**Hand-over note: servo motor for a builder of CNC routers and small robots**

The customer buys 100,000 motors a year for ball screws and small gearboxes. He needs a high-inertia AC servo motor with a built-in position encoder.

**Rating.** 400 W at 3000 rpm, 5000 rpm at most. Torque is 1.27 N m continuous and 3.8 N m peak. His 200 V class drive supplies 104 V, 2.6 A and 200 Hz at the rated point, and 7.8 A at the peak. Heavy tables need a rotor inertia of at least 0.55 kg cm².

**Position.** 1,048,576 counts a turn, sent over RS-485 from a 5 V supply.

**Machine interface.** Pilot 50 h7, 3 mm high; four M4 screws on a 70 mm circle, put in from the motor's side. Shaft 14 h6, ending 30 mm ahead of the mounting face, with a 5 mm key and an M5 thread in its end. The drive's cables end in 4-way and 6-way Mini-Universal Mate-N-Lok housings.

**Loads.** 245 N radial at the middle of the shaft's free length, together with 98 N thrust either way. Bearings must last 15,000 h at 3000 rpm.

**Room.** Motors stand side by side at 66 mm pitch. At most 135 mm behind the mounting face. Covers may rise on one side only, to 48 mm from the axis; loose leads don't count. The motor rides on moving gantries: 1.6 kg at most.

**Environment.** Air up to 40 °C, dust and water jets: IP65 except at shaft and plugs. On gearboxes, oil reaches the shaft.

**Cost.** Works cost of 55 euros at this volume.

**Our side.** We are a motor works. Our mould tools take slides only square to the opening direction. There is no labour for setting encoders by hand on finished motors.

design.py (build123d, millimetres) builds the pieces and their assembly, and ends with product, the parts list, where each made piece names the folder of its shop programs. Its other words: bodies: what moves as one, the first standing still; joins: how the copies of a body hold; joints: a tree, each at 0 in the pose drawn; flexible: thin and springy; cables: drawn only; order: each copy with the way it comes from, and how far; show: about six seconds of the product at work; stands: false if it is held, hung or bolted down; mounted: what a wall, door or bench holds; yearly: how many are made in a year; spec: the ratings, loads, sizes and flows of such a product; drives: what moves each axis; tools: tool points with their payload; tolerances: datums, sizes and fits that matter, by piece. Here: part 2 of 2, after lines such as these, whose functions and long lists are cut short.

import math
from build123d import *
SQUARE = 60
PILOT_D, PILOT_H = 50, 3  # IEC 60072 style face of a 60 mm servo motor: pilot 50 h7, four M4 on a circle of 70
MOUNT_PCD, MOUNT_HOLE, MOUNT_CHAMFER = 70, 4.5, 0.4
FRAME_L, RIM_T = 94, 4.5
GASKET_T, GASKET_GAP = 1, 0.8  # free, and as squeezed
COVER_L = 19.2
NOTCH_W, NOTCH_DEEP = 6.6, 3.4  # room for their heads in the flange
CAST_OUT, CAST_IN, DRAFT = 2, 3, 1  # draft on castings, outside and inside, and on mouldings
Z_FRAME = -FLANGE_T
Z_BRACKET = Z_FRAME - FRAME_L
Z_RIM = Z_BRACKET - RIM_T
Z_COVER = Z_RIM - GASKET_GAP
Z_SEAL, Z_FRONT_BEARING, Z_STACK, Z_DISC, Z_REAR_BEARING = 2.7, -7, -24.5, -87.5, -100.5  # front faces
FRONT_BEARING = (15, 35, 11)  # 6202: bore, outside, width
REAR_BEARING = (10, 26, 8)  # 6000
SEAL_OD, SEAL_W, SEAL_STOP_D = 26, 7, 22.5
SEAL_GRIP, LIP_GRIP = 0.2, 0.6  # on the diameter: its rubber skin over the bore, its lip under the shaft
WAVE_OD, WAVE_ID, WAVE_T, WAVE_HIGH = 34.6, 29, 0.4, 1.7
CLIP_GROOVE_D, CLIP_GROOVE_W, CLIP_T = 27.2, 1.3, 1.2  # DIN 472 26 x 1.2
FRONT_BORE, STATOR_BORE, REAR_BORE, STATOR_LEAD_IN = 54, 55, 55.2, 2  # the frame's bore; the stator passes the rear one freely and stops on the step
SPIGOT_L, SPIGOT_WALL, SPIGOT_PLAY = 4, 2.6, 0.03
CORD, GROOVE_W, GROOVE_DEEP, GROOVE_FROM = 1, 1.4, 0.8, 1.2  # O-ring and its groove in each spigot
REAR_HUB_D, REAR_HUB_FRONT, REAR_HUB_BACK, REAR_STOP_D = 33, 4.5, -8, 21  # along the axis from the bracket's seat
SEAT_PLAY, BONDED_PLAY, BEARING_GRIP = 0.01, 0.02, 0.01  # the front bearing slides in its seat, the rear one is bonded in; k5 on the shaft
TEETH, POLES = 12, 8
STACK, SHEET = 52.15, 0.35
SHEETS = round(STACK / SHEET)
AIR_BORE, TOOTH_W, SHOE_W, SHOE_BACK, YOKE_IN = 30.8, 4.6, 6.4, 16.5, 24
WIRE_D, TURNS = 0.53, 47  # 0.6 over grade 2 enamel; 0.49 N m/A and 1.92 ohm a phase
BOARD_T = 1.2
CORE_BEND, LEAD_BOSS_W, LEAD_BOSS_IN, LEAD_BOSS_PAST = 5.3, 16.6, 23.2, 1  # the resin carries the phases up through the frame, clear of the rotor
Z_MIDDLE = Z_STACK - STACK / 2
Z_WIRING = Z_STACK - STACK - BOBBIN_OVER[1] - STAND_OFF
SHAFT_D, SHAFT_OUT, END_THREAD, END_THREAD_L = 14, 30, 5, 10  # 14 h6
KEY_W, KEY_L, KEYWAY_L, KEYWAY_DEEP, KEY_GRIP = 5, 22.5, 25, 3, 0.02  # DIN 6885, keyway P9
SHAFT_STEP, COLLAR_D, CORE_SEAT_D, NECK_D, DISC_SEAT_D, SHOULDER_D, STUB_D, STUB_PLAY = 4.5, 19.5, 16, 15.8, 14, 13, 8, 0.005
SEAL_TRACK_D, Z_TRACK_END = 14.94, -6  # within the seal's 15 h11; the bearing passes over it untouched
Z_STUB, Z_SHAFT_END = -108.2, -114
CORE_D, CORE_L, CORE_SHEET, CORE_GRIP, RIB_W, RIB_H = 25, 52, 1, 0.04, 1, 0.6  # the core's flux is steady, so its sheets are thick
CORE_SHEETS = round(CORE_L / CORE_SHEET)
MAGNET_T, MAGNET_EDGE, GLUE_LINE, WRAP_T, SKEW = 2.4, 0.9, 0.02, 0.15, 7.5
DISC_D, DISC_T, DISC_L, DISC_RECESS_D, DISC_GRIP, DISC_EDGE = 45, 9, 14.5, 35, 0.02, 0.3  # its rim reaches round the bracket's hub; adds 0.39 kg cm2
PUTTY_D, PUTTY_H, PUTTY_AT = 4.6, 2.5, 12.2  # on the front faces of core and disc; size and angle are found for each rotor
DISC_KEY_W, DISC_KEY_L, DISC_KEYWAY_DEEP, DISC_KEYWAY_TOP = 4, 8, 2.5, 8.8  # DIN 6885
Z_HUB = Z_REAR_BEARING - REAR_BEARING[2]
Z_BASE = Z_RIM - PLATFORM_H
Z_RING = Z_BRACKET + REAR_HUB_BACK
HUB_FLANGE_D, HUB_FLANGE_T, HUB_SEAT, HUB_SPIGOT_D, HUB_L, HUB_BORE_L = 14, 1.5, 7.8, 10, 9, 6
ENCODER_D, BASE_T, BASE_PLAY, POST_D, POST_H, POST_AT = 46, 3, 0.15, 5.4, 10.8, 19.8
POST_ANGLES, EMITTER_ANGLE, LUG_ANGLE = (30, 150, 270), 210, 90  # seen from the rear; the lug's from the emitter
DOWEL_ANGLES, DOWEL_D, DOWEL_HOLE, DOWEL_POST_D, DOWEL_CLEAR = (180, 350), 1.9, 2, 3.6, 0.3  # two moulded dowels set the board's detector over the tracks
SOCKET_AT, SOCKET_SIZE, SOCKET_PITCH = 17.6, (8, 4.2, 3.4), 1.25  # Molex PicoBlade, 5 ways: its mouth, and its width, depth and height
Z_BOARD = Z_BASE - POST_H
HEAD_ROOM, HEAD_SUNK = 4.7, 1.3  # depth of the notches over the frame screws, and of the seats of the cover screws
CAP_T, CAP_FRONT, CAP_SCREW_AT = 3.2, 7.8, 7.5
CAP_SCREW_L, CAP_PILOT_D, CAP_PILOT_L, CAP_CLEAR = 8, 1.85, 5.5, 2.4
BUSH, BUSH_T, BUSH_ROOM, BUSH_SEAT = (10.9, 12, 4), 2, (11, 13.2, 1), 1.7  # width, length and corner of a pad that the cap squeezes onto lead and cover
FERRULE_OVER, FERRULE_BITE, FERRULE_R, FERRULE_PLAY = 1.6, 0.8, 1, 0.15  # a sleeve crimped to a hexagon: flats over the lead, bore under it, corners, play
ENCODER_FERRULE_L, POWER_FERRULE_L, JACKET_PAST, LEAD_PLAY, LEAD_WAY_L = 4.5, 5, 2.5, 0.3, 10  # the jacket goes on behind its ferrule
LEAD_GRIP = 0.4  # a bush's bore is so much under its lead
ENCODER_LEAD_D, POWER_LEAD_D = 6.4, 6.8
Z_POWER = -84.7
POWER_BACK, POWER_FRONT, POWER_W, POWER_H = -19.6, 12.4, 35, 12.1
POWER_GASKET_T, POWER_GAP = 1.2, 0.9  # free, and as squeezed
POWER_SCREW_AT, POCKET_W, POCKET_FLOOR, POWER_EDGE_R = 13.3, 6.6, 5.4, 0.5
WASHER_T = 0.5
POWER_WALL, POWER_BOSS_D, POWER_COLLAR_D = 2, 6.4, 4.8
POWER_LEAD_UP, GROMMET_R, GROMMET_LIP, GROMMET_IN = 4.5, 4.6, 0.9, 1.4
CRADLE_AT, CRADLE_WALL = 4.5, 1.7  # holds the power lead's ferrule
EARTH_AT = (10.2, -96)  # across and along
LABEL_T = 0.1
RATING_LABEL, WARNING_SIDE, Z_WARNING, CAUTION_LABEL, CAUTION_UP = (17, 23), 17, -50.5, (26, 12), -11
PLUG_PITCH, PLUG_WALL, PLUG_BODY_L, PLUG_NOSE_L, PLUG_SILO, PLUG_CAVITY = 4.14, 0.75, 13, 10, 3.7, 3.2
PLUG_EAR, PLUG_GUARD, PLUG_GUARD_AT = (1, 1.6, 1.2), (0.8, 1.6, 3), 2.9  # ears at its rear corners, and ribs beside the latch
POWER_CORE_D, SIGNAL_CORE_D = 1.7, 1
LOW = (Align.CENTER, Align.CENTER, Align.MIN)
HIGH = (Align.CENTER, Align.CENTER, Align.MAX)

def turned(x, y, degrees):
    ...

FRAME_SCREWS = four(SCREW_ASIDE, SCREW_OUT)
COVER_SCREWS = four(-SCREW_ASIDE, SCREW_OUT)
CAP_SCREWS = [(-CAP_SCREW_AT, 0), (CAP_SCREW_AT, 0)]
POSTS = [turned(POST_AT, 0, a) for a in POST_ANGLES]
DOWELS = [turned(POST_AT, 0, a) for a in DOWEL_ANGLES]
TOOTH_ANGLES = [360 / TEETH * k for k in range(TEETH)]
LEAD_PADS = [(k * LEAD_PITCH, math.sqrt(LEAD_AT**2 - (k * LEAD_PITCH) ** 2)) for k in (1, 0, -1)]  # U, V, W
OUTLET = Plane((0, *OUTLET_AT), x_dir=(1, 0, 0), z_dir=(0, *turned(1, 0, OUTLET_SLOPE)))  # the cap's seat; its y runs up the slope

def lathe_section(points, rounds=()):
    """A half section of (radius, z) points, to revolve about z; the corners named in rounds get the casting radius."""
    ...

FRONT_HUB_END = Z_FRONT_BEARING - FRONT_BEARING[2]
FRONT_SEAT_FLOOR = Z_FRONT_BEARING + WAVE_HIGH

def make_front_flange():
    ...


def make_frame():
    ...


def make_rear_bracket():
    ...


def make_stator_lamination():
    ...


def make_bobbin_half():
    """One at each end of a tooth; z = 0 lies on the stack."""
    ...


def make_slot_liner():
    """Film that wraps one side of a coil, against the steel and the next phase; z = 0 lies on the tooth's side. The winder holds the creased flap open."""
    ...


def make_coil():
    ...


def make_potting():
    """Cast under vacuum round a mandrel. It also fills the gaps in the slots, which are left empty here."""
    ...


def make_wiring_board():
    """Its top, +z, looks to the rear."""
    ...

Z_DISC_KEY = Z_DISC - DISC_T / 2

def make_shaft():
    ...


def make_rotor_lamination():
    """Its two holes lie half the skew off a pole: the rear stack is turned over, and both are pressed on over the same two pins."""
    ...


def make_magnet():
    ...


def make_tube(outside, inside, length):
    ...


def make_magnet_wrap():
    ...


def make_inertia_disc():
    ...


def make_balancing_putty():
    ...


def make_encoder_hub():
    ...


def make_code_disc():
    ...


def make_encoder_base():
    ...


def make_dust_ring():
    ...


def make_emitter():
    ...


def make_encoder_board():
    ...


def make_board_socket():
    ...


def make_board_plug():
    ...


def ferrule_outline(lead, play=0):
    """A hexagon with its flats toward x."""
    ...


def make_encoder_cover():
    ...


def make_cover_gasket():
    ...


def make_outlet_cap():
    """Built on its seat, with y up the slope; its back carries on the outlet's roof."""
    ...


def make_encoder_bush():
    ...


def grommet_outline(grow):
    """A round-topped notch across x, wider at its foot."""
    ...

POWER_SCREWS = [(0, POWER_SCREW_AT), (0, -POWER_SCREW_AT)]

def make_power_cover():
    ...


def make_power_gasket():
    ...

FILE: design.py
def make_power_bush():
    """x = 0 is the outside of the cover's front wall; its lip lies between that wall and the cradle."""
    with BuildPart() as bush:
        extrude(grommet_outline(0.15), amount=POWER_WALL + 0.2, dir=(-1, 0, 0))
        extrude(Pos(-POWER_WALL - 0.2) * grommet_outline(GROMMET_LIP), amount=GROMMET_IN - 0.2, dir=(-1, 0, 0))
        with Locations(Location((0, 0, POWER_LEAD_UP), (0, 90, 0))):
            Hole((POWER_LEAD_D - LEAD_GRIP) / 2)
    return bush.part


def make_label(size):
    with BuildPart() as label:
        with BuildSketch():
            RectangleRounded(*size, 0.5)
        extrude(amount=LABEL_T)
    return label.part


def make_rating_label():
    return make_label(RATING_LABEL)


def make_caution_label():
    return make_label(CAUTION_LABEL)


def make_warning_label():
    with BuildPart() as label:
        with BuildSketch() as flat:
            RegularPolygon(WARNING_SIDE / math.sqrt(3), 3, rotation=90)
            fillet(flat.vertices(), 1.5)
        extrude(amount=LABEL_T)
    return label.part


# ---- Standard parts
BALL_SHARE = 0.125  # a ball's radius, as a share of outside less bore


def make_bearing_inner(size):
    bore, outside, width = size
    land = bore + 0.32 * (outside - bore)
    with BuildPart() as ring:
        add(make_tube(land, bore, width))
        with Locations((0, 0, width / 2)):
            Torus((bore + outside) / 4, (outside - bore) * BALL_SHARE + 0.01, mode=Mode.SUBTRACT)  # the raceway
    return ring.part


def make_bearing_outer(size):
    """With its seals, and its balls as one ring."""
    bore, outside, width = size
    with BuildPart() as ring:
        add(make_tube(outside, bore + 0.32 * (outside - bore) + 0.55, width))
        chamfer(ring.edges().filter_by(GeomType.CIRCLE).group_by(SortBy.RADIUS)[-1], 0.3)
        with Locations((0, 0, width / 2)):
            Torus((bore + outside) / 4, (outside - bore) * BALL_SHARE)
    return ring.part


def make_shaft_seal():
    """Its spring side, +z, faces the oil outside the motor; grease is packed between its two lips."""
    r, w = (FRONT_BEARING[0] - LIP_GRIP) / 2, SEAL_W
    h = (SEAL_OD + SEAL_GRIP) / 2 - r
    ring = [(0.93, 0), (1, 0.1), (1, 0.9), (0.93, 1), (0.76, 1), (0.72, 0.95), (0.72, 0.28)]
    lip = [(0.3, 0.28), (0.25, 0.42), (0.3, 0.56), (0.3, 0.76), (0.36, 0.8), (0.36, 0.88), (0.3, 0.95), (0.23, 0.95), (0, 0.72), (0.205, 0.28), (0.22, 0)]
    second_lip = [(0.25, 0.02), (0.25, 0.2), (0.03, 0.1), (0.03, 0.04)]
    with BuildPart() as seal:
        with BuildSketch(Plane.XZ):
            with BuildLine():
                Polyline(*[(r + a * h, b * w) for a, b in ring], *[(r + a * w, b * w) for a, b in lip], close=True)
            make_face()
            with Locations((r + 0.34 * w, 0.66 * w)):
                Circle(0.07 * w)  # the garter spring
            Polygon(*[(r + a * w, b * w) for a, b in second_lip], align=None)
        revolve(axis=Axis.Z)
    return seal.part


def wave_edge(radius):
    turns, wave = [math.radians(10 * i) for i in range(36)], (WAVE_HIGH - WAVE_T) / 2
    return Edge.make_spline([(radius * math.cos(a), radius * math.sin(a), wave + wave * math.cos(3 * a)) for a in turns], periodic=True)


def make_wave_washer():
    with BuildPart() as washer:
        extrude(Face.make_surface_from_curves(wave_edge(WAVE_ID / 2), wave_edge(WAVE_OD / 2)), amount=WAVE_T, dir=(0, 0, 1))
    return washer.part


def make_circlip():
    outer, lug, back, hole, gap = CLIP_GROOVE_D / 2, 4.7, 2.8, 2, 5.3
    reach, across = outer - lug + hole, gap / 2 + hole
    turn = math.asin(across / reach)
    with BuildPart() as ring:
        with BuildSketch() as flat:
            Circle(outer + back)
            with Locations((0, -0.2 * back)):
                Circle(outer - 0.8 * back, mode=Mode.SUBTRACT)
            with Locations(Location((0, 0, 0), (0, 0, math.degrees(turn)))):
                with Locations((-gap / 4, -outer)):
                    Rectangle(2 * hole + gap / 2, 2 * lug)
            mirror(about=Plane.YZ)
            Circle(outer, mode=Mode.INTERSECT)
            Rectangle(gap, 2 * outer, align=(Align.CENTER, Align.MAX), mode=Mode.SUBTRACT)
            fillet(flat.vertices(), 0.2 * back)
            with Locations(*[(side * across, -reach * math.cos(turn)) for side in (-1, 1)]):
                Circle(hole / 2, mode=Mode.SUBTRACT)
        extrude(amount=CLIP_T)
    return ring.part


def make_o_ring(bore):
    with BuildPart() as ring:
        Torus((bore + CORD) / 2, CORD / 2)
    return ring.part


def make_shaft_key():
    with BuildPart() as key:
        Box(KEY_L, KEY_W, KEY_W, align=LOW)
        chamfer(key.edges(), 0.3)
    return key.part


def make_disc_key():
    with BuildPart() as key:
        with BuildSketch():
            SlotOverall(DISC_KEY_L, DISC_KEY_W)
        extrude(amount=DISC_KEY_W)
        chamfer(key.edges().group_by(Axis.Z)[0] + key.edges().group_by(Axis.Z)[-1], 0.2)
    return key.part


def screw_shank(d, length):
    with BuildPart() as shank:
        Cylinder(d / 2, length, align=HIGH)
        chamfer(shank.edges().sort_by(Axis.Z)[0], 0.12 * d)
    return shank.part


def make_cap_screw(length):
    """ISO 4762 M3."""
    with BuildPart() as screw:
        Cylinder(5.5 / 2, 3, align=LOW)
        chamfer(screw.edges().sort_by(Axis.Z)[-1], 0.27)
        with BuildSketch(Plane.XY.offset(3)):
            RegularPolygon(2.5 / 2, 6, major_radius=False)
        extrude(amount=-1.65, mode=Mode.SUBTRACT)
        add(screw_shank(3, length))
    return screw.part


def make_pan_screw(d, length):
    """ISO 7045; the 2.2 is a blunt thread-forming screw for plastics."""
    across, high = {2.2: (3.9, 1.5), 2.5: (5, 2.1), 3: (5.6, 2.4)}[d]
    with BuildPart() as screw:
        Cylinder(across / 2, high, align=LOW)
        fillet(screw.edges().sort_by(Axis.Z)[-1], 0.55 * high)
        with BuildSketch(Plane.XY.offset(high)):
            Rectangle(0.52 * across, 0.13 * across)
            Rectangle(0.13 * across, 0.52 * across)
        extrude(amount=-0.6 * high, mode=Mode.SUBTRACT)
        add(screw_shank(d, length))
    return screw.part


def make_ferrule(lead, length):
    """As crimped into the lead's jacket."""
    with BuildPart() as ferrule:
        extrude(ferrule_outline(lead), amount=length / 2, both=True)
        Hole((lead - FERRULE_BITE) / 2)
    return ferrule.part


TAG_T, TAG_D, TAG_NECK, BARREL_D, BARREL_FROM, BARREL_L = 0.75, 5.7, 2.8, 3.3, 4.2, 4.8


def make_earth_tag():
    with BuildPart() as tag:
        with BuildSketch():
            Circle(TAG_D / 2)
            Rectangle(BARREL_FROM + TAG_T, TAG_NECK, align=(Align.MIN, Align.CENTER))
            Circle(3.2 / 2, mode=Mode.SUBTRACT)
        extrude(amount=TAG_T)
        with BuildSketch(Plane.YZ.offset(BARREL_FROM)):
            with Locations((0, BARREL_D / 2 + 0.05)):
                Circle(BARREL_D / 2)
                Circle(BARREL_D / 2 - TAG_T, mode=Mode.SUBTRACT)
        extrude(amount=BARREL_L)  # the crimp barrel
    return tag.part


def plug_ways(columns):
    """Row by row from the latch's side."""
    return [((c - (columns - 1) / 2) * PLUG_PITCH, row * PLUG_PITCH / 2) for row in (1, -1) for c in range(columns)]


CONTACT_FROM, CONTACT_STEP = 3, 12


def make_plug(columns):
    """The cores enter at z = 0, it mates toward +z, and its latch lies on +y."""
    wide, high = columns * PLUG_PITCH + 2 * PLUG_WALL, 2 * PLUG_PITCH + 2 * PLUG_WALL
    top = high / 2
    with BuildPart() as plug:
        Box(wide, high, PLUG_BODY_L, align=LOW)
        Box(wide + 1, high, 1, align=LOW)  # finger ridge
        with GridLocations(wide + PLUG_EAR[0], high - PLUG_EAR[1], 2, 2):
            Box(*PLUG_EAR, align=LOW)
        with Locations(*[(side * PLUG_GUARD_AT, top, PLUG_BODY_L) for side in (-1, 1)]):
            Box(*PLUG_GUARD, align=(Align.CENTER, Align.MIN, Align.MAX))
        with BuildSketch(Plane.XY.offset(PLUG_BODY_L)):
            with Locations(*plug_ways(columns)):
                RectangleRounded(PLUG_SILO, PLUG_SILO, 0.5)
        extrude(amount=PLUG_NOSE_L)
        with BuildSketch(Plane.YZ):
            with BuildLine():  # the latch rocks on its root
                Polyline((top, 10), (top + 1.3, 10), (top + 2.2, 1.5), (top + 3.8, 1.5), (top + 3.6, 4.5), (top + 3, 5), (top + 2.7, 13), (top + 1.8, 20.5),
                         (top + 0.2, 19.5), (top + 0.2, 18), (top + 1.1, 18), (top + 1.3, 12), (top, 12), close=True)
            make_face()
        extrude(amount=2, both=True)
        with BuildSketch():
            with Locations(*plug_ways(columns)):
                RectangleRounded(PLUG_CAVITY, PLUG_CAVITY, 0.4)
        extrude(amount=CONTACT_STEP, mode=Mode.SUBTRACT)
        with Locations(*[(x, y, CONTACT_STEP) for x, y in plug_ways(columns)]):
            Cylinder(1.1, 2, align=LOW, mode=Mode.SUBTRACT)  # the wall that the contact's lances latch behind
        with Locations(*[(x, y, CONTACT_STEP + 2) for x, y in plug_ways(columns)]):
            Cylinder(1.5, PLUG_NOSE_L, align=LOW, mode=Mode.SUBTRACT)
    return plug.part


def make_contact():
    with BuildPart() as contact:
        outline = [(0, CONTACT_FROM), (1.3, CONTACT_FROM), (1.3, 6), (0.9, 6.5), (0.9, CONTACT_STEP - 1), (1.45, CONTACT_STEP - 1), (1.45, CONTACT_STEP), (1.05, CONTACT_STEP),
                   (1.05, CONTACT_STEP + 2), (1.4, CONTACT_STEP + 2), (0.7, CONTACT_STEP + 4.5), (0.7, 21.5), (0.3, 22.3), (0, 22.3)]
        revolve(lathe_section(outline), Axis.Z)
    return contact.part


# ---- Places
AXIS = Location(Plane((0, 0, SQUARE / 2), x_dir=(0, 1, 0), z_dir=(1, 0, 0)))  # the motor lies on a flat, its shaft along +x


def ahead(z, x=0, y=0, turn=0):
    """A piece whose +z looks along the shaft."""
    return AXIS * Location((x, y, z), turn)


def astern(z, x=0, y=0, turn=0):
    """A piece whose +z looks to the rear."""
    return AXIS * Location((x, y, z), (0, 180, turn))


def facing(origin, x_dir, z_dir):
    return Location(Plane(origin, x_dir=x_dir, z_dir=z_dir))


Z_BACK = Z_COVER - COVER_L
SEAT = ahead(Z_COVER) * OUTLET.location
TOP = Pos(Z_POWER, 0, SQUARE + POWER_GAP)
EARTH = Location((EARTH_AT[1], EARTH_AT[0], SQUARE), -90)
SOCKET = astern(Z_BOARD - BOARD_T, 0, SOCKET_AT)
POWER_PLUG = facing((-37, -10, 99), (0.82, 0.52, 0.15), (0.55, -0.81, -0.2))
ENCODER_PLUG = facing((-96.5, -13, 98.5), (-0.63, 0.42, 0.66), (0.16, 0.9, -0.42))
POWER_WAYS, ENCODER_WAYS = plug_ways(2), plug_ways(3)[1:]  # the first of the six ways stays empty
COVER_SIDE = Location((Z_COVER, -SQUARE / 2, SQUARE / 2), (0, 0, -DRAFT))
MAGNET_PLACES = [(Z_STACK - (row + 1) * CORE_L / 2, 360 / POLES * k + row * SKEW) for row in (0, 1) for k in range(POLES)]
CORE_PLACES = [*[ahead(Z_STACK - (k + 1) * CORE_SHEET) for k in range(CORE_SHEETS // 2)],
               *[ahead(Z_STACK - k * CORE_SHEET, turn=SKEW) * Rot(180, 0, 0) for k in range(CORE_SHEETS // 2, CORE_SHEETS)]]

LEAD_OUT = (TOP * Pos(POWER_FRONT, 0, POWER_LEAD_UP)).position
JACKET_IN = POWER_FRONT - CRADLE_AT + POWER_FERRULE_L / 2 + JACKET_PAST
POWER_LEAD = [LEAD_OUT - (JACKET_IN, 0, 0), LEAD_OUT - (2, 0, 0), LEAD_OUT + (1.5, 0, 0), (-59.5, 1.5, 69.5), (-53, 3.5, 78), (-49, 4, 89.5), (-42, 5.5, 98), (-31, 8.5, 101),
              (-19, 14.5, 97), (-10, 17, 88), (-4, 10, 73), (-8.5, -4, 64.5), (-28, -20.5, 69), (-47, -29.5, 83.5), (-60.5, -30, 94.5), (-66.5, -25.5, 103), (-67, -18.5, 109),
              (-64, -12, 111)]
ENCODER_LEAD = [*[(SEAT * Pos(0, 0, z)).position for z in (-ENCODER_FERRULE_L - JACKET_PAST, 1.5, 4)], (-108.5, 0, 74), (-100.5, -1, 79), (-90, -2, 82.5), (-78.5, -3.5, 86), (-68, -6.5, 92),
                (-60.5, -8.5, 102.5), (-51, -6, 110), (-37.5, -3, 110.5), (-20, 3.5, 99.5), (-12.5, 1, 85), (-16, -4.5, 71.5), (-27, -8.5, 64.5), (-45.5, -15.5, 67),
                (-65.5, -22, 78), (-80, -25, 87.5), (-92, -25.5, 96.5), (-101, -25.5, 102)]
SLEEVE_T = 0.5
# From the tag's barrel: the earth core's loop is 25 longer than its direct way, so it is the last to come taut
EARTH_LOOP = [((0, 0, 0), (0, -1, 0)), ((0, -4, 0), (0, -1, 0)), ((-1.5, -12, 0), (-0.1, -1, 0)), ((1.5, -17, 3.5), (0.7, 0, 0.7)), ((4.5, -11.5, 7), (0.15, 1, 0))]
# From the board's plug: the encoder cores' loop lets it be plugged in before the cover goes on
ENCODER_LOOP = [((0, 0, 0), (0, 0, 1)), ((0, 6, 3.5), (0, 1, 0)), ((4, 10.5, 3.5), (1, 0, 0)), ((8.5, 5.5, 3.5), (0, -1, 0)), ((8.5, -5.5, 4), (0, -1, 0)),
                ((5.5, -10.5, 4.5), (-1, 0, 0)), ((2, -5.5, 5), (0, 1, 0))]


def headings(points):
    """Each point with the way that a smooth lead runs there."""
    points = [Vector(p) for p in points]
    steps = [b - a for a, b in zip(points, points[1:])]
    ways = [steps[0], *[a.normalized() * b.length + b.normalized() * a.length for a, b in zip(steps, steps[1:])], steps[-1]]
    return [(p, w.normalized()) for p, w in zip(points, ways)]


def cable(d, finish, way):
    return {"d": d, "finish": finish, "through": [["stator", [round(v, 2) for v in Vector(p)], [round(v, 3) for v in Vector(w)]] for p, w in way]}


def along(place, x, y, z, way=1):
    return ((place * Pos(x, y, z)).position, Plane(place).z_dir * way)


def power_cores():
    """U, V, W and earth: from the wiring board and the tag into the jacket, and from its far end to the plug."""
    (start, _), (end, out) = headings(POWER_LEAD)[0], headings(POWER_LEAD)[-1]
    cores, lay = [], [(-1, -1), (1, 1), (1, -1), (-1, 1)]  # their places in the jacket
    for colour, pad, (a, b), way in zip(("red", "white", "black", "green"), [*LEAD_PADS, None], lay, POWER_WAYS):
        if pad:
            foot = (astern(Z_WIRING - BOARD_T) * Pos(*pad)).position
            bend = [turned(1, 0, angle) for angle in (0, 45, 90)]
            inside = [(foot + Vector(-sin, 0, 1 - cos) * CORE_BEND, (-cos, 0, sin)) for cos, sin in bend]
        else:
            barrel = (EARTH * Pos(BARREL_FROM + BARREL_L / 2, 0, BARREL_D / 2)).position
            inside = [(barrel + offset, heading) for offset, heading in EARTH_LOOP]
        cores.append(cable(POWER_CORE_D, f"{colour} plastic", [*inside, (start + (0, a, b), (1, 0, 0))]))
        aside = (POWER_PLUG * Pos(*way, 0)).position - POWER_PLUG.position
        outside = [(end + aside * 0.4 - out, out), (Vector(-54, -2.5, 106.5) + aside * 0.5, (0.75, 0.4, -0.5)), along(POWER_PLUG, *way, -4), along(POWER_PLUG, *way, CONTACT_FROM)]
        cores.append(cable(POWER_CORE_D, f"{colour} plastic", outside))
    return cores


def encoder_cores():
    """Data, inverted data, 5 V, 0 V and shield: from the board's plug into the jacket, and from its far end to the lead's plug."""
    (start, up), (end, out) = headings(ENCODER_LEAD)[0], headings(ENCODER_LEAD)[-1]
    cores, middle = [], (SOCKET * Pos(0, 1.2, SOCKET_SIZE[2] / 2)).position
    for colour, pin, way in zip(("#58a8e8", "#7a3c96", "white", "black", "black"), (1, 0, -2, -1, 2), ENCODER_WAYS):
        foot = middle - (0, pin * SOCKET_PITCH, 0)
        (_, rise), *loop = ENCODER_LOOP
        across, high = turned(0.9 * SIGNAL_CORE_D, 0, 90 + 72 * pin)  # its place in the bundle
        inside = [(middle + offset + Vector(heading).cross(Vector(0, 0, across)) + (0, 0, high), heading) for offset, heading in loop]
        cores.append(cable(SIGNAL_CORE_D, f"{colour} plastic", [(foot, rise), *inside, (start + (across, -high, 0), up)]))
        aside = (ENCODER_PLUG * Pos(*way, 0)).position - ENCODER_PLUG.position
        outside = [(end + aside * 0.3 - out * 2, out), along(ENCODER_PLUG, *way, -2), along(ENCODER_PLUG, *way, CONTACT_FROM)]
        cores.append(cable(SIGNAL_CORE_D, f"{colour} plastic", outside))
    return cores


if __name__ == "__main__":
    stator_lamination, rotor_lamination, bobbin_half, coil, magnet = make_stator_lamination(), make_rotor_lamination(), make_bobbin_half(), make_coil(), make_magnet()
    frame_screw, cover_screw, power_screw, encoder_screw = make_cap_screw(12), make_pan_screw(3, 30), make_pan_screw(2.5, 10), make_pan_screw(2.5, 16)
    cap_screw, contact, slot_liner, washer = make_pan_screw(2.2, CAP_SCREW_L), make_contact(), make_slot_liner(), make_tube(6, 2.7, WASHER_T)
    putty = make_balancing_putty()
    assembly = Compound(children=[
        ahead(Z_FRAME) * make_frame(),  # Frame-1
        ahead(0) * make_front_flange(),  # Front flange-1
        ahead(Z_BRACKET) * make_rear_bracket(),  # Rear bracket-1
        *[ahead(-NOTCH_DEEP, *at) * frame_screw for at in FRAME_SCREWS],  # Frame screw, thread lock
        *[astern(Z_RIM, *at) * frame_screw for at in FRAME_SCREWS],  # Frame screw, thread lock
        ahead(Z_FRAME - GROOVE_FROM - GROOVE_W / 2) * make_o_ring(FRONT_BORE - 2 * CORD),  # Front O-ring-1
        ahead(Z_BRACKET + GROOVE_FROM + GROOVE_W / 2) * make_o_ring(REAR_BORE - 2 * CORD),  # Rear O-ring-1
        ahead(Z_SEAL - SEAL_W) * make_shaft_seal(),  # Shaft seal-1
        ahead(Z_FRONT_BEARING) * make_wave_washer(),  # Wave washer-1
        astern(Z_FRONT_BEARING) * make_bearing_outer(FRONT_BEARING),  # Front bearing outer ring-1
        astern(Z_FRONT_BEARING) * make_bearing_inner(FRONT_BEARING),  # Front bearing inner ring-1
        astern(Z_REAR_BEARING) * make_bearing_outer(REAR_BEARING),  # Rear bearing outer ring-1
        astern(Z_REAR_BEARING) * make_bearing_inner(REAR_BEARING),  # Rear bearing inner ring-1
        ahead(Z_REAR_BEARING) * make_circlip(),  # Bearing circlip-1
        *[ahead(Z_STACK - (k + 1) * SHEET, turn=a) * stator_lamination for a in TOOTH_ANGLES for k in range(SHEETS)],  # Stator lamination
        *[ahead(Z_MIDDLE, turn=a) * Rot(flip, 0, 0) * Pos(0, 0, STACK / 2) * bobbin_half for a in TOOTH_ANGLES for flip in (0, 180)],  # Bobbin half
        *[ahead(Z_MIDDLE, turn=a) * Rot(flip, 0, 0) * Pos(0, 0, TOOTH_W / 2) * slot_liner for a in TOOTH_ANGLES for flip in (-90, 90)],  # Slot liner
        *[ahead(Z_MIDDLE, turn=a) * coil for a in TOOTH_ANGLES],  # Stator coil
        ahead(Z_MIDDLE) * make_potting(),  # Potting resin-1
        astern(Z_WIRING) * make_wiring_board(),  # Wiring board-1
        ahead(0) * make_shaft(),  # Shaft-1
        Pos(SHAFT_OUT - KEY_L / 2, 0, (SQUARE + SHAFT_D) / 2 - KEYWAY_DEEP) * make_shaft_key(),  # Shaft key-1
        *[place * rotor_lamination for place in CORE_PLACES],  # Rotor lamination
        *[ahead(z, turn=a) * magnet for z, a in MAGNET_PLACES],  # Rotor magnet
        astern(Z_STACK) * make_magnet_wrap(),  # Magnet wrap-1
        Pos(Z_DISC_KEY, 0, (SQUARE + DISC_SEAT_D) / 2 - DISC_KEYWAY_DEEP) * make_disc_key(),  # Disc key-1
        astern(Z_DISC, turn=90) * make_inertia_disc(),  # Inertia disc-1
        *[ahead(z, 0, PUTTY_AT) * putty for z in (Z_STACK, Z_DISC)],  # Balancing putty
        astern(Z_HUB) * make_encoder_hub(),  # Encoder hub-1
        astern(Z_HUB - HUB_SEAT) * make_code_disc(),  # Encoder code disc-1
        astern(Z_HUB - HUB_L) * frame_screw,  # Hub screw, thread lock-1
        astern(Z_BASE) * make_encoder_base(),  # Encoder base-1
        astern(Z_RING, turn=EMITTER_ANGLE) * make_dust_ring(),  # Dust ring-1
        astern(Z_RING, turn=EMITTER_ANGLE) * make_emitter(),  # Emitter-1
        astern(Z_BOARD) * make_encoder_board(),  # Encoder board-1
        *[astern(Z_BOARD - BOARD_T, *at) * encoder_screw for at in POSTS],  # Encoder screw, thread lock
        SOCKET * make_board_socket(),  # Board socket-1
        SOCKET * make_board_plug(),  # Board plug-1
        ahead(Z_COVER - (GASKET_T - GASKET_GAP) / 2) * make_cover_gasket(),  # Cover gasket-1
        ahead(Z_COVER) * make_encoder_cover(),  # Encoder cover-1
        *[astern(Z_BACK + HEAD_SUNK, *at) * cover_screw for at in COVER_SCREWS],  # Cover screw, thread lock
        SEAT * Pos(0, 0, -ENCODER_FERRULE_L / 2) * make_ferrule(ENCODER_LEAD_D, ENCODER_FERRULE_L),  # Lead ferrule-1
        SEAT * Pos(0, 0, (BUSH_SEAT - BUSH_T) / 2) * make_encoder_bush(),  # Encoder lead bush-1
        SEAT * make_outlet_cap(),  # Outlet cap-1
        *[SEAT * Pos(*at, CAP_T) * cap_screw for at in CAP_SCREWS],  # Cap screw
        EARTH * make_earth_tag(),  # Earth tag-1
        EARTH * Pos(0, 0, TAG_T) * make_tube(7, 3.2, WASHER_T),  # Earth spring washer-1
        EARTH * Pos(0, 0, TAG_T + WASHER_T) * make_pan_screw(3, 5),  # Earth screw-1
        TOP * Pos(0, 0, -(POWER_GASKET_T + POWER_GAP) / 2) * make_power_gasket(),  # Power gasket-1
        TOP * Pos(POWER_FRONT, 0, 0) * make_power_bush(),  # Power lead bush-1
        TOP * facing((CRADLE_AT, 0, POWER_LEAD_UP), (0, 1, 0), (1, 0, 0)) * make_ferrule(POWER_LEAD_D, POWER_FERRULE_L),  # Power lead ferrule-1
        TOP * make_power_cover(),  # Power cover-1
        *[TOP * Pos(*at, POCKET_FLOOR) * washer for at in POWER_SCREWS],  # Power cover washer
        *[TOP * Pos(*at, POCKET_FLOOR + WASHER_T) * power_screw for at in POWER_SCREWS],  # Power cover screw, thread lock
        POWER_PLUG * make_plug(2),  # Power plug-1
        ENCODER_PLUG * make_plug(3),  # Encoder plug-1
        *[POWER_PLUG * Pos(*at) * contact for at in POWER_WAYS],  # Plug contact
        *[ENCODER_PLUG * Pos(*at) * contact for at in ENCODER_WAYS],  # Plug contact
        COVER_SIDE * Location((0.3 - COVER_L / 2, 0, 0), (90, 0, 0)) * make_rating_label(),  # Rating label-1
        Location((Z_WARNING, -SQUARE / 2, SQUARE / 2 - 1.5), (90, 0, 0)) * make_warning_label(),  # Warning label-1
        astern(Z_BACK, 0, CAUTION_UP) * make_caution_label(),  # Caution label-1
    ])


def copies(name, count, first=1):
    return [f"{name}-{k}" for k in range(first, first + count)]


SEGMENTS = [copies("Stator lamination", SHEETS, 1 + k * SHEETS) for k in range(TEETH)]
BOBBINS, LINERS = ([copies(name, 2, 1 + 2 * k) for k in range(TEETH)] for name in ("Bobbin half", "Slot liner"))
COILS, CORE, MAGNETS, CONTACTS = copies("Stator coil", TEETH), copies("Rotor lamination", CORE_SHEETS), copies("Rotor magnet", 2 * POLES), copies("Plug contact", 9)
CORE_STACKS = [CORE[:CORE_SHEETS // 2], CORE[CORE_SHEETS // 2:]]
FRAME_SCREW = "Frame screw, thread lock"
FRONT, REAR, UP, DOWN = [1, 0, 0], [-1, 0, 0], [0, 0, 1], [0, 0, -1]
OFF_SEAT = [round(v, 4) for v in Plane(SEAT).z_dir]


def put(names, way=None, travel=None, **more):
    step = {"put": [names] if isinstance(names, str) else names, **more}
    return {**step, "from": [round(v, 4) for v in way], "travel": travel} if way else step


def group(name, *steps):
    return {"group": name, "steps": list(steps)}


def radial(angle):
    return [0, *turned(1, 0, angle)]

def segment_steps(k):
    """One tooth: stacked, insulated and wound."""
    (first, *others), angle = SEGMENTS[k], TOOTH_ANGLES[k]
    return [group(f"segment {k + 1}", put(first), *[put(sheet, REAR, 3) for sheet in others], put(BOBBINS[k][0], FRONT, 5), put(BOBBINS[k][1], REAR, 5),
                  put(LINERS[k][0], radial(angle + 90), 10), put(LINERS[k][1], radial(angle - 90), 10), put(COILS[k], in_place="wound")), put(f"@segment {k + 1}", REAR, 68)]


def core_steps(name, stack):
    return [group(name, put(stack[0]), *[put(sheet, REAR, 3) for sheet in stack[1:]]), put(f"@{name}", REAR, 93)]


def made(folder, material, finish):
    return {"folder": folder, "material": material, "finish": finish}


def fit(d, z, size, **more):
    return {"at": [-d / 2, 0, z], "size": size, **more}


def level(x, y, z, within):
    return {"at": [x, y, z], "place": within}


def spigot_fits(bore, z, way, **more):
    """A spigot, and the floor of its O-ring's groove."""
    return [fit(bore - SPIGOT_PLAY, z + way * GROOVE_FROM / 2, "js6", **more), fit(bore - 2 * GROOVE_DEEP, z + way * (GROOVE_FROM + GROOVE_W / 2), "js9", ra=1.6)]


product = {
    "name": "AC servo motor 400 W, 3000 rpm, high inertia, with 20-bit encoder",
    "yearly": 100000,
    "pieces": {
        "Frame": made("frame", "aluminium 6063-T6", "anodised aluminium"),
        "Front flange": made("front_flange", "aluminium A380", "cast aluminium"),
        "Rear bracket": made("rear_bracket", "aluminium A380", "cast aluminium"),
        "Stator lamination": made("stator_lamination", "electrical steel M270-35A", "steel"),
        "Bobbin half": made("bobbin_half", "PBT-GF30 V0", "black plastic"),
        "Slot liner": made("slot_liner", "PET", "white plastic"),
        "Wiring board": made("wiring_board", "FR4", "green"),
        "Shaft": made("shaft", "steel C45", "bright steel"),
        "Rotor lamination": made("rotor_lamination", "steel DC01", "steel"),
        "Inertia disc": made("inertia_disc", "free-cutting steel 11SMnPb30", "blackened steel"),
        "Encoder hub": made("encoder_hub", "aluminium 6061-T6", "aluminium"),
        "Encoder base": made("encoder_base", "PPS-GF40", "#4a4038 plastic"),
        "Dust ring": made("dust_ring", "PBT-GF30", "black plastic"),
        "Encoder board": made("encoder_board", "FR4", "green"),
        "Encoder cover": made("encoder_cover", "PBT-GF30 V0", "#1c1d20 plastic"),
        "Outlet cap": made("outlet_cap", "PBT-GF30 V0", "#1c1d20 plastic"),
        "Power cover": made("power_cover", "PBT-GF30 V0", "#1c1d20 plastic"),
        "Cover gasket": made("cover_gasket", "silicone", "white rubber"),
        "Power gasket": made("power_gasket", "silicone", "white rubber"),
        "Encoder lead bush": made("encoder_bush", "rubber NBR", "black rubber"),
        "Power lead bush": made("power_bush", "rubber NBR", "black rubber"),
        "Rating label": made("rating_label", "PET", "#cfcdc6 plastic"),
        "Warning label": made("warning_label", "PET", "#e0cc10 plastic"),
        "Caution label": made("caution_label", "PET", "white plastic"),
        # The wire is bought, and the coils are wound here; 104 V is the whole winding's voltage
        "Stator coil": {"bought": f"enamelled copper wire {WIRE_D} mm, grade 2, class F, {TURNS} turns, 104 V 2.6 A", "material": "copper", "finish": "copper", "grams": 12.1},
        "Potting resin": {"bought": "filled epoxy potting resin, class F", "material": "epoxy resin", "finish": "#e4dfd0 plastic", "grams": 31},
        "Rotor magnet": {"bought": "sintered neodymium arc magnet N48UH, 9 x 2.4 x 26", "material": "neodymium", "finish": "nickel", "grams": 3.4},
        "Magnet wrap": {"bought": "glass-fibre banding tape with epoxy, 0.15 mm", "material": "glass fibre", "finish": "#c8b878 plastic", "grams": 1.3},
        "Balancing putty": {"bought": "two-part epoxy balancing putty", "material": "epoxy resin", "finish": "#3a6fb0 plastic", "grams": 0.1},
        "Front bearing outer ring": {"bought": "BEARING 6202", "variant": "2RS, clearance C3", "grams": 30},  # C3 leaves play in both bearings once they are pressed on and warm
        "Front bearing inner ring": {"bought": "BEARING 6202", "variant": "2RS, clearance C3", "grams": 15},
        "Rear bearing outer ring": {"bought": "BEARING 6000", "variant": "2RS, clearance C3", "grams": 13},
        "Rear bearing inner ring": {"bought": "BEARING 6000", "variant": "2RS, clearance C3", "grams": 6},
        "Wave washer": {"bought": "wave spring washer for bearing 6202, 34.6 x 29 x 0.4, free height 3, 60 N at 1.7", "material": "spring steel", "finish": "bright steel", "grams": 0.9, "flexible": True},
        "Bearing circlip": {"bought": "bore circlip DIN 472 26 x 1.2, groove 27.2 x 1.3", "material": "spring steel", "finish": "blackened spring steel", "grams": 1.6, "flexible": True},
        "Shaft seal": {"bought": "rotary shaft seal 15 x 26 x 7, type AS, FKM", "material": "rubber", "finish": "black rubber", "grams": 5.5},  # FKM bears 5000 rpm
        "Front O-ring": {"bought": "ORING 52x1"},
        "Rear O-ring": {"bought": "ORING 53x1"},
        "Shaft key": {"bought": "square-ended parallel key DIN6885 B 5 x 5 x 22.5, steel C45", "material": "steel C45", "finish": "bright steel", "grams": 4.4},
        "Disc key": {"bought": "parallel key DIN6885 A 4 x 4 x 8, steel C45", "material": "steel C45", "finish": "bright steel", "grams": 0.9},
        "Encoder code disc": {"bought": "chrome-on-glass encoder disc 26 x 10.3 x 1, nonius tracks of 512, 511 and 496 lines", "material": "glass", "finish": "clear", "grams": 1.1},
        "Emitter": {"bought": "infrared LED 850 nm with collimating lens, 1.5 V 20 mA, 125 C grade, formed legs", "material": "epoxy resin", "finish": "clear", "grams": 0.1},
        "Board socket": {"bought": "Molex PicoBlade socket 53261-0571, 5 ways, 1 A", "material": "PA6", "finish": "#e8e2cc plastic", "grams": 0.1},
        "Board plug": {"bought": "Molex PicoBlade plug 51021-0500 with contacts, 5 ways, 1 A", "material": "PA6", "finish": "white plastic", "grams": 0.1},
        "Power plug": {"bought": "AMP Mini-Universal Mate-N-Lok plug 172167-1, 4 ways, 600 V 9 A", "material": "PA6", "finish": "#e6e3d8 plastic", "grams": 1.2},
        "Encoder plug": {"bought": "AMP Mini-Universal Mate-N-Lok plug 172168-1, 6 ways", "material": "PA6", "finish": "#e6e3d8 plastic", "grams": 1.7},
        "Plug contact": {"bought": "AMP Mini-Universal Mate-N-Lok crimp pin contact, 9 A", "material": "brass, tinned", "finish": "tinned", "grams": 0.2},
        "Earth tag": {"bought": "bare crimp ring terminal M3, 0.5-1.5 mm2", "material": "copper, tinned", "finish": "tinned", "grams": 0.4},
        FRAME_SCREW: {"bought": "ISO4762 M3x12", "finish": "blackened steel"},
        "Hub screw, thread lock": {"bought": "ISO4762 M3x12", "finish": "blackened steel"},
        "Cover screw, thread lock": {"bought": "ISO7045 M3x30", "finish": "blackened steel"},
        "Power cover screw, thread lock": {"bought": "ISO7045 M2.5x10", "finish": "blackened steel"},
        "Encoder screw, thread lock": {"bought": "ISO7045 M2.5x16"},
        "Earth screw": {"bought": "ISO7045 M3x5"},
        "Earth spring washer": {"bought": "DIN137 M3"},
        "Power cover washer": {"bought": "ISO7089 M2.5"},
        "Cap screw": {"bought": "thread-forming pan-head screw for plastics, WN 1412 K22 x 8", "material": "steel", "finish": "blackened steel", "grams": 0.3,
                      "threads": [{"male": True, "d": 2.2, "pitch": -0.98, "from": [0, 0, 0], "to": [0, 0, -CAP_SCREW_L]}]},
        "Lead ferrule": {"bought": "crimp sleeve for a 6.4 cable, 4.5 long, crimped to a hexagon of 8", "material": "copper, tinned", "finish": "tinned", "grams": 1.2},
        "Power lead ferrule": {"bought": "crimp sleeve for a 6.8 cable, 5 long, crimped to a hexagon of 8.4", "material": "copper, tinned", "finish": "tinned", "grams": 1.5},
    },
    "bodies": {
        "stator": ["Frame-1"],
        "rotor": ["Shaft-1", "Shaft key-1", *CORE, *MAGNETS, "Magnet wrap-1", "Disc key-1", "Inertia disc-1", "Front bearing inner ring-1", "Rear bearing inner ring-1",
                  *copies("Balancing putty", 2), "Encoder hub-1", "Encoder code disc-1", "Hub screw, thread lock-1"],
    },
    "joins": [
        *[[a, b, "glue"] for stack in SEGMENTS + CORE_STACKS for a, b in zip(stack, stack[1:])],  # the strip's bonding varnish, cured as the sheets stack up under the die
        ["Potting resin-1", "Frame-1", "glue"],
        *[[coil, half, "linked"] for coil, halves, liners in zip(COILS, BOBBINS, LINERS) for half in halves + liners],  # wound over them
        *[[coil, "Wiring board-1", "solder"] for coil in COILS],
        *[[coil, "Potting resin-1", "glue"] for coil in COILS],
        *[[stack[0], "Potting resin-1", "glue"] for stack in SEGMENTS],  # the resin wets every sheet
        *[[sheet, "Shaft-1", "press"] for sheet in CORE],  # on a straight knurl
        *[[magnet, CORE[CORE_SHEETS // 4 + k // POLES * CORE_SHEETS // 2], "glue"] for k, magnet in enumerate(MAGNETS)],
        *[[magnet, "Magnet wrap-1", "glue"] for magnet in MAGNETS],
        *[[part, "Shaft-1", "press"] for part in ("Shaft key-1", "Inertia disc-1", "Front bearing inner ring-1", "Rear bearing inner ring-1")],
        ["Balancing putty-1", CORE[0], "glue"],
        ["Balancing putty-2", "Inertia disc-1", "glue"],
        ["Shaft seal-1", "Front flange-1", "press"],
        ["Rear bearing outer ring-1", "Rear bracket-1", "glue"],  # retaining compound for 150 C, cured with the ring on its shoulder: no end float and no side play
        ["Bearing circlip-1", "Rear bracket-1", "snap"],
        ["Encoder code disc-1", "Encoder hub-1", "glue"],
        ["Dust ring-1", "Rear bracket-1", "glue"],
        ["Emitter-1", "Dust ring-1", "glue"],
        ["Emitter-1", "Encoder board-1", "solder"],
        ["Board socket-1", "Encoder board-1", "solder"],
        ["Board plug-1", "Board socket-1", "press"],  # its friction lock
        *[[contact, "Power plug-1" if k < len(POWER_WAYS) else "Encoder plug-1", "snap"] for k, contact in enumerate(CONTACTS)],
        ["Rating label-1", "Encoder cover-1", "glue"],
        ["Caution label-1", "Encoder cover-1", "glue"],
        ["Warning label-1", "Frame-1", "glue"],
    ],
    "joints": [{"name": "shaft", "type": "hinge", "on": "stator", "moves": "rotor", "at": [0, 0, SQUARE / 2], "axis": FRONT}],
    "drives": [{"joint": "shaft", "by": ["Stator coil-1", "Rotor magnet-1"], "rated": 1.27, "peak": 3.8, "speed": 3000 * 6, "brake": False}],  # all twelve coils and sixteen magnets drive; 5000 rpm at most
    "tools": [{"on": "Shaft-1", "at": [SHAFT_OUT / 2, 0, SQUARE / 2], "payload_kg": 25}],  # the rated radial load
    "stands": False,
    "mounted": ["Front flange-1"],  # in use it is bolted to its machine by four M4
    # Rails. Both come from the servo drive in its cabinet, which also holds the contactor, the safe torque off and the overload cut-out.
    # Three phases, 104 V, 2.6 A (7.8 A at the peak): power plug, cores of 0.75 mm2 (U red, V white, W black), wiring board, four coils in series a phase, star point.
    # Earth: power plug, green and yellow core, crimped tag, spring washer and a screw of its own on a bare spot of the frame; the core is drawn green
    # 5 V, 0.15 A: encoder plug, white and black cores, board plug, encoder board, which feeds emitter and detector; position goes back by RS-485 on light blue and purple.
    "cables": [
        cable(POWER_LEAD_D, "black rubber", headings(POWER_LEAD)),
        cable(ENCODER_LEAD_D, "black rubber", headings(ENCODER_LEAD)),
        cable(POWER_LEAD_D + 2 * SLEEVE_T, "black rubber", headings(POWER_LEAD)[-3:]),
        cable(ENCODER_LEAD_D + 2 * SLEEVE_T, "black rubber", headings(ENCODER_LEAD)[-4:]),
        *power_cores(),
        *encoder_cores(),
    ],
    "order": [  # the leads have no steps: the phases are soldered to the wiring board first, and led out through the frame's slot before potting
        group("wound frame", put("Frame-1"),
              group("stator", *[step for k in range(TEETH) for step in segment_steps(k)], put("Wiring board-1", REAR, 10)),
              put("@stator", REAR, 88),  # on a mandrel whose pin enters the wiring board's hole, into the frame at 200 C, which then clears it by 0.14
              put("Potting resin-1", in_place="poured")),
        put("Shaft-1"),  # the motor is built on its shaft, whose nest is the anvil for all that is pressed on
        *core_steps("front core", CORE_STACKS[0]),
        *core_steps("rear core", CORE_STACKS[1]),
        *[put(magnet, radial(a), 10) for magnet, (_, a) in zip(MAGNETS, MAGNET_PLACES)],
        put("Magnet wrap-1", in_place="wound"),
        put("Disc key-1", UP, 10),
        put("Inertia disc-1", REAR, 35),
        put("Balancing putty-1", FRONT, 10),
        put("Balancing putty-2", UP, 15),  # balanced in these two planes to G2.5 at 5000 rpm, 1.2 g mm in each
        put("@wound frame", FRONT, 138),  # lowered on guides; the shaft stands on its rear shoulder in a nest that also centres the frame's rear bore
        put(["Front bearing outer ring-1", "Front bearing inner ring-1"], FRONT, 50),  # pressed by its inner ring, against that shoulder
        group("rear end", put("Rear bracket-1"), put(["Rear bearing outer ring-1", "Rear bearing inner ring-1"], FRONT, 15), put("Bearing circlip-1", FRONT, 10),
              put("Rear O-ring-1", FRONT, 10)),
        put("@rear end", REAR, 25),  # pressed by the inner ring; the shaft stands on its front end in a nest that also centres the frame's front bore
        put(copies(FRAME_SCREW, 4, 5), REAR, 20),
        group("front end", put("Front flange-1"), put("Wave washer-1", REAR, 15), put("Front O-ring-1", REAR, 15)),
        put("@front end", FRONT, 50),
        put(copies(FRAME_SCREW, 4), FRONT, 20),
        put("Shaft seal-1", FRONT, 40),  # over a sleeve that covers keyway and shoulder
        put("Shaft key-1", UP, 10),  # tight on its flanks
        put("Encoder base-1", REAR, 15),
        group("light source", put("Dust ring-1"), put("Emitter-1", FRONT, 15)),
        put("@light source", REAR, 15),
        group("code wheel", put("Encoder hub-1"), put("Encoder code disc-1", REAR, 5)),  # on a spindle under a microscope, its track within 0.005 of the bore, before the glue is cured
        put("@code wheel", REAR, 15),
        put("Hub screw, thread lock-1", REAR, 15),  # at any angle: on the test stand the board stores the angle of the rotor's field, and the disc's run-out against a reference
        group("main board", put("Encoder board-1"), put("Board socket-1", REAR, 5)),
        put("@main board", REAR, 10),
        put(copies("Encoder screw, thread lock", 3), REAR, 20),
        put("Board plug-1", UP, 10),  # its contacts are pushed in once the cores have passed the cover's outlet
        put("Cover gasket-1", REAR, 25),
        put("Encoder cover-1", REAR, 25),
        put(copies("Cover screw, thread lock", 4), REAR, 35),
        put("Lead ferrule-1", OFF_SEAT, 10),  # it comes crimped on the lead, as bush and cap come threaded on it
        put("Encoder lead bush-1", OFF_SEAT, 10),
        put("Outlet cap-1", OFF_SEAT, 10),
        put(copies("Cap screw", 2), OFF_SEAT, 12),
        put("Earth tag-1", UP, 10),
        put("Earth spring washer-1", UP, 10),
        put("Earth screw-1", UP, 10),
        put("Power gasket-1", UP, 10),
        group("power outlet", put("Power cover-1"), put("Power lead ferrule-1", DOWN, 12), put("Power lead bush-1", DOWN, 12)),  # both sit on the lead
        put("@power outlet", UP, 10),
        put(copies("Power cover washer", 2), UP, 10),
        put(copies("Power cover screw, thread lock", 2), UP, 18),
        put("Power plug-1", UP, 20),
        put(CONTACTS[:len(POWER_WAYS)], -Plane(POWER_PLUG).z_dir, 24),
        put("Encoder plug-1", UP, 20),
        put(CONTACTS[len(POWER_WAYS):], -Plane(ENCODER_PLUG).z_dir, 24),
        put(["Rating label-1", "Warning label-1"], [0, -1, 0], 10),
        put("Caution label-1", REAR, 10),
    ],
    "tolerances": {
        "Frame": {"general": "ISO 2768-mK", "datums": [[SQUARE / 2 - 1, 0, -FRAME_L], [STATOR_BORE / 2, 0, Z_MIDDLE - Z_FRAME]],
                  "features": [fit(STATOR_BORE, Z_MIDDLE - Z_FRAME, "JS7", ra=1.6), fit(FRONT_BORE, -SPIGOT_L, "JS7", position=0.02, ra=1.6),
                               fit(REAR_BORE, SPIGOT_L - FRAME_L, "JS7", position=0.02, ra=1.6), level(SQUARE / 2 - 1, 0, 0, 0.05)]},
        "Inertia disc": {"general": "ISO 2768-mK", "features": [fit(DISC_SEAT_D, DISC_T / 2, "JS6", ra=0.8), fit(DISC_D, DISC_T / 2, "h9", position=0.05)]},
        "Front flange": {"general": "ISO 2768-mK", "datums": [[(SQUARE + PILOT_D) / 4, 0, 0], [PILOT_D / 2, 0, PILOT_H / 2]],
                         "features": [fit(PILOT_D, PILOT_H / 2, "h7", ra=1.6), fit(SEAL_OD, Z_SEAL - SEAL_W / 2, "H8", position=0.05, ra=1.6),
                                      fit(FRONT_BEARING[1] + SEAT_PLAY, Z_FRONT_BEARING - FRONT_BEARING[2] / 2, "JS7", position=0.04, ra=0.8),
                                      *spigot_fits(FRONT_BORE, Z_FRAME, -1, position=0.04), level(SQUARE / 2 - 1, 0, Z_FRAME, 0.05), level(WAVE_ID / 2, 0, FRONT_SEAT_FLOOR, 0.05)]},
        "Rear bracket": {"general": "ISO 2768-mK", "datums": [[SQUARE / 2 - 1, 0, 0], [(REAR_BORE - SPIGOT_PLAY) / 2, 0, GROOVE_FROM / 2]],
                         "features": [fit(REAR_BEARING[1] + BONDED_PLAY, Z_REAR_BEARING - Z_BRACKET - REAR_BEARING[2] / 2, "JS7", position=0.03, ra=0.8),
                                      *spigot_fits(REAR_BORE, 0, 1), fit(REAR_HUB_D, REAR_HUB_BACK + 1, "js8", position=0.05),
                                      level(REAR_STOP_D / 2 + 1, 0, Z_HUB - Z_BRACKET, 0.03), level(POST_AT, 0, Z_BASE - Z_BRACKET, 0.03)]},
        "Shaft": {"general": "ISO 2768-mK", "datums": [[COLLAR_D / 2 - 1, 0, FRONT_HUB_END], [(FRONT_BEARING[0] + BEARING_GRIP) / 2, 0, FRONT_HUB_END + 1]],
                  "features": [fit(SHAFT_D, SHAFT_OUT / 2, "h6", position=0.02, ra=0.8), fit(SEAL_TRACK_D, 0, "h8", position=0.02, ra=0.4),
                               fit(FRONT_BEARING[0] + BEARING_GRIP, FRONT_HUB_END + 1, "h5", ra=0.4), fit(CORE_SEAT_D + CORE_GRIP, Z_STACK - 1, "js7", position=0.03),
                               fit(DISC_SEAT_D + DISC_GRIP, Z_DISC_KEY, "js5", position=0.01, ra=0.8),
                               fit(REAR_BEARING[0] + BEARING_GRIP, Z_REAR_BEARING - 1, "h5", position=0.01, ra=0.4),
                               fit(STUB_D - STUB_PLAY, Z_STUB - 1, "js5", position=0.01, ra=0.4), level(SHOULDER_D / 2 - 1, 0, Z_REAR_BEARING, 0.1)]},
        "Encoder hub": {"general": "ISO 2768-fH", "datums": [[SHOULDER_D / 2 - 1, 0, 0], [STUB_D / 2, 0, HUB_BORE_L / 2]],
                        "features": [fit(STUB_D, HUB_BORE_L / 2, "H6", ra=0.8), level(HUB_FLANGE_D / 2 - 1, 0, HUB_SEAT, 0.02)]},
        "Encoder base": {"general": "ISO 2768-mK", "datums": [[0, POST_AT, 0]],
                         "features": [*[level(x + POST_D / 2 - 0.6, y, POST_H, 0.08) for x, y in POSTS],
                                      *[{"at": [x + DOWEL_D / 2, y, POST_H], "size": [-0.05, 0.05], "position": 0.15} for x, y in DOWELS]]},
    },
    "show": [{"move": {"shaft": 90}, "seconds": 0.7}, {"move": {"shaft": -90}, "seconds": 0.9}, {"move": {"shaft": 1080}, "seconds": 2.4, "steady": True},
             {"move": {"shaft": 0}, "seconds": 2}],
    "spec": {
        "size": [SHAFT_OUT - Z_BACK, None, None], "grams": 1550, "volts": 104, "watts": 400, "ip": 65, "rpm": 3000,
        "mates": [["Front flange-1", f"PCD {MOUNT_PCD}"], ["Shaft-1", "M5"]],
        "loads": [{"on": "Shaft-1", "newtons": 245, "way": [0, 0, -1], "at": [SHAFT_OUT / 2, 0, SQUARE / 2]},
                  {"on": "Shaft-1", "newtons": 98, "way": REAR, "at": [SHAFT_OUT, 0, SQUARE / 2]}, {"joint": "shaft", "newton_metres": 3.8}],
    },
}
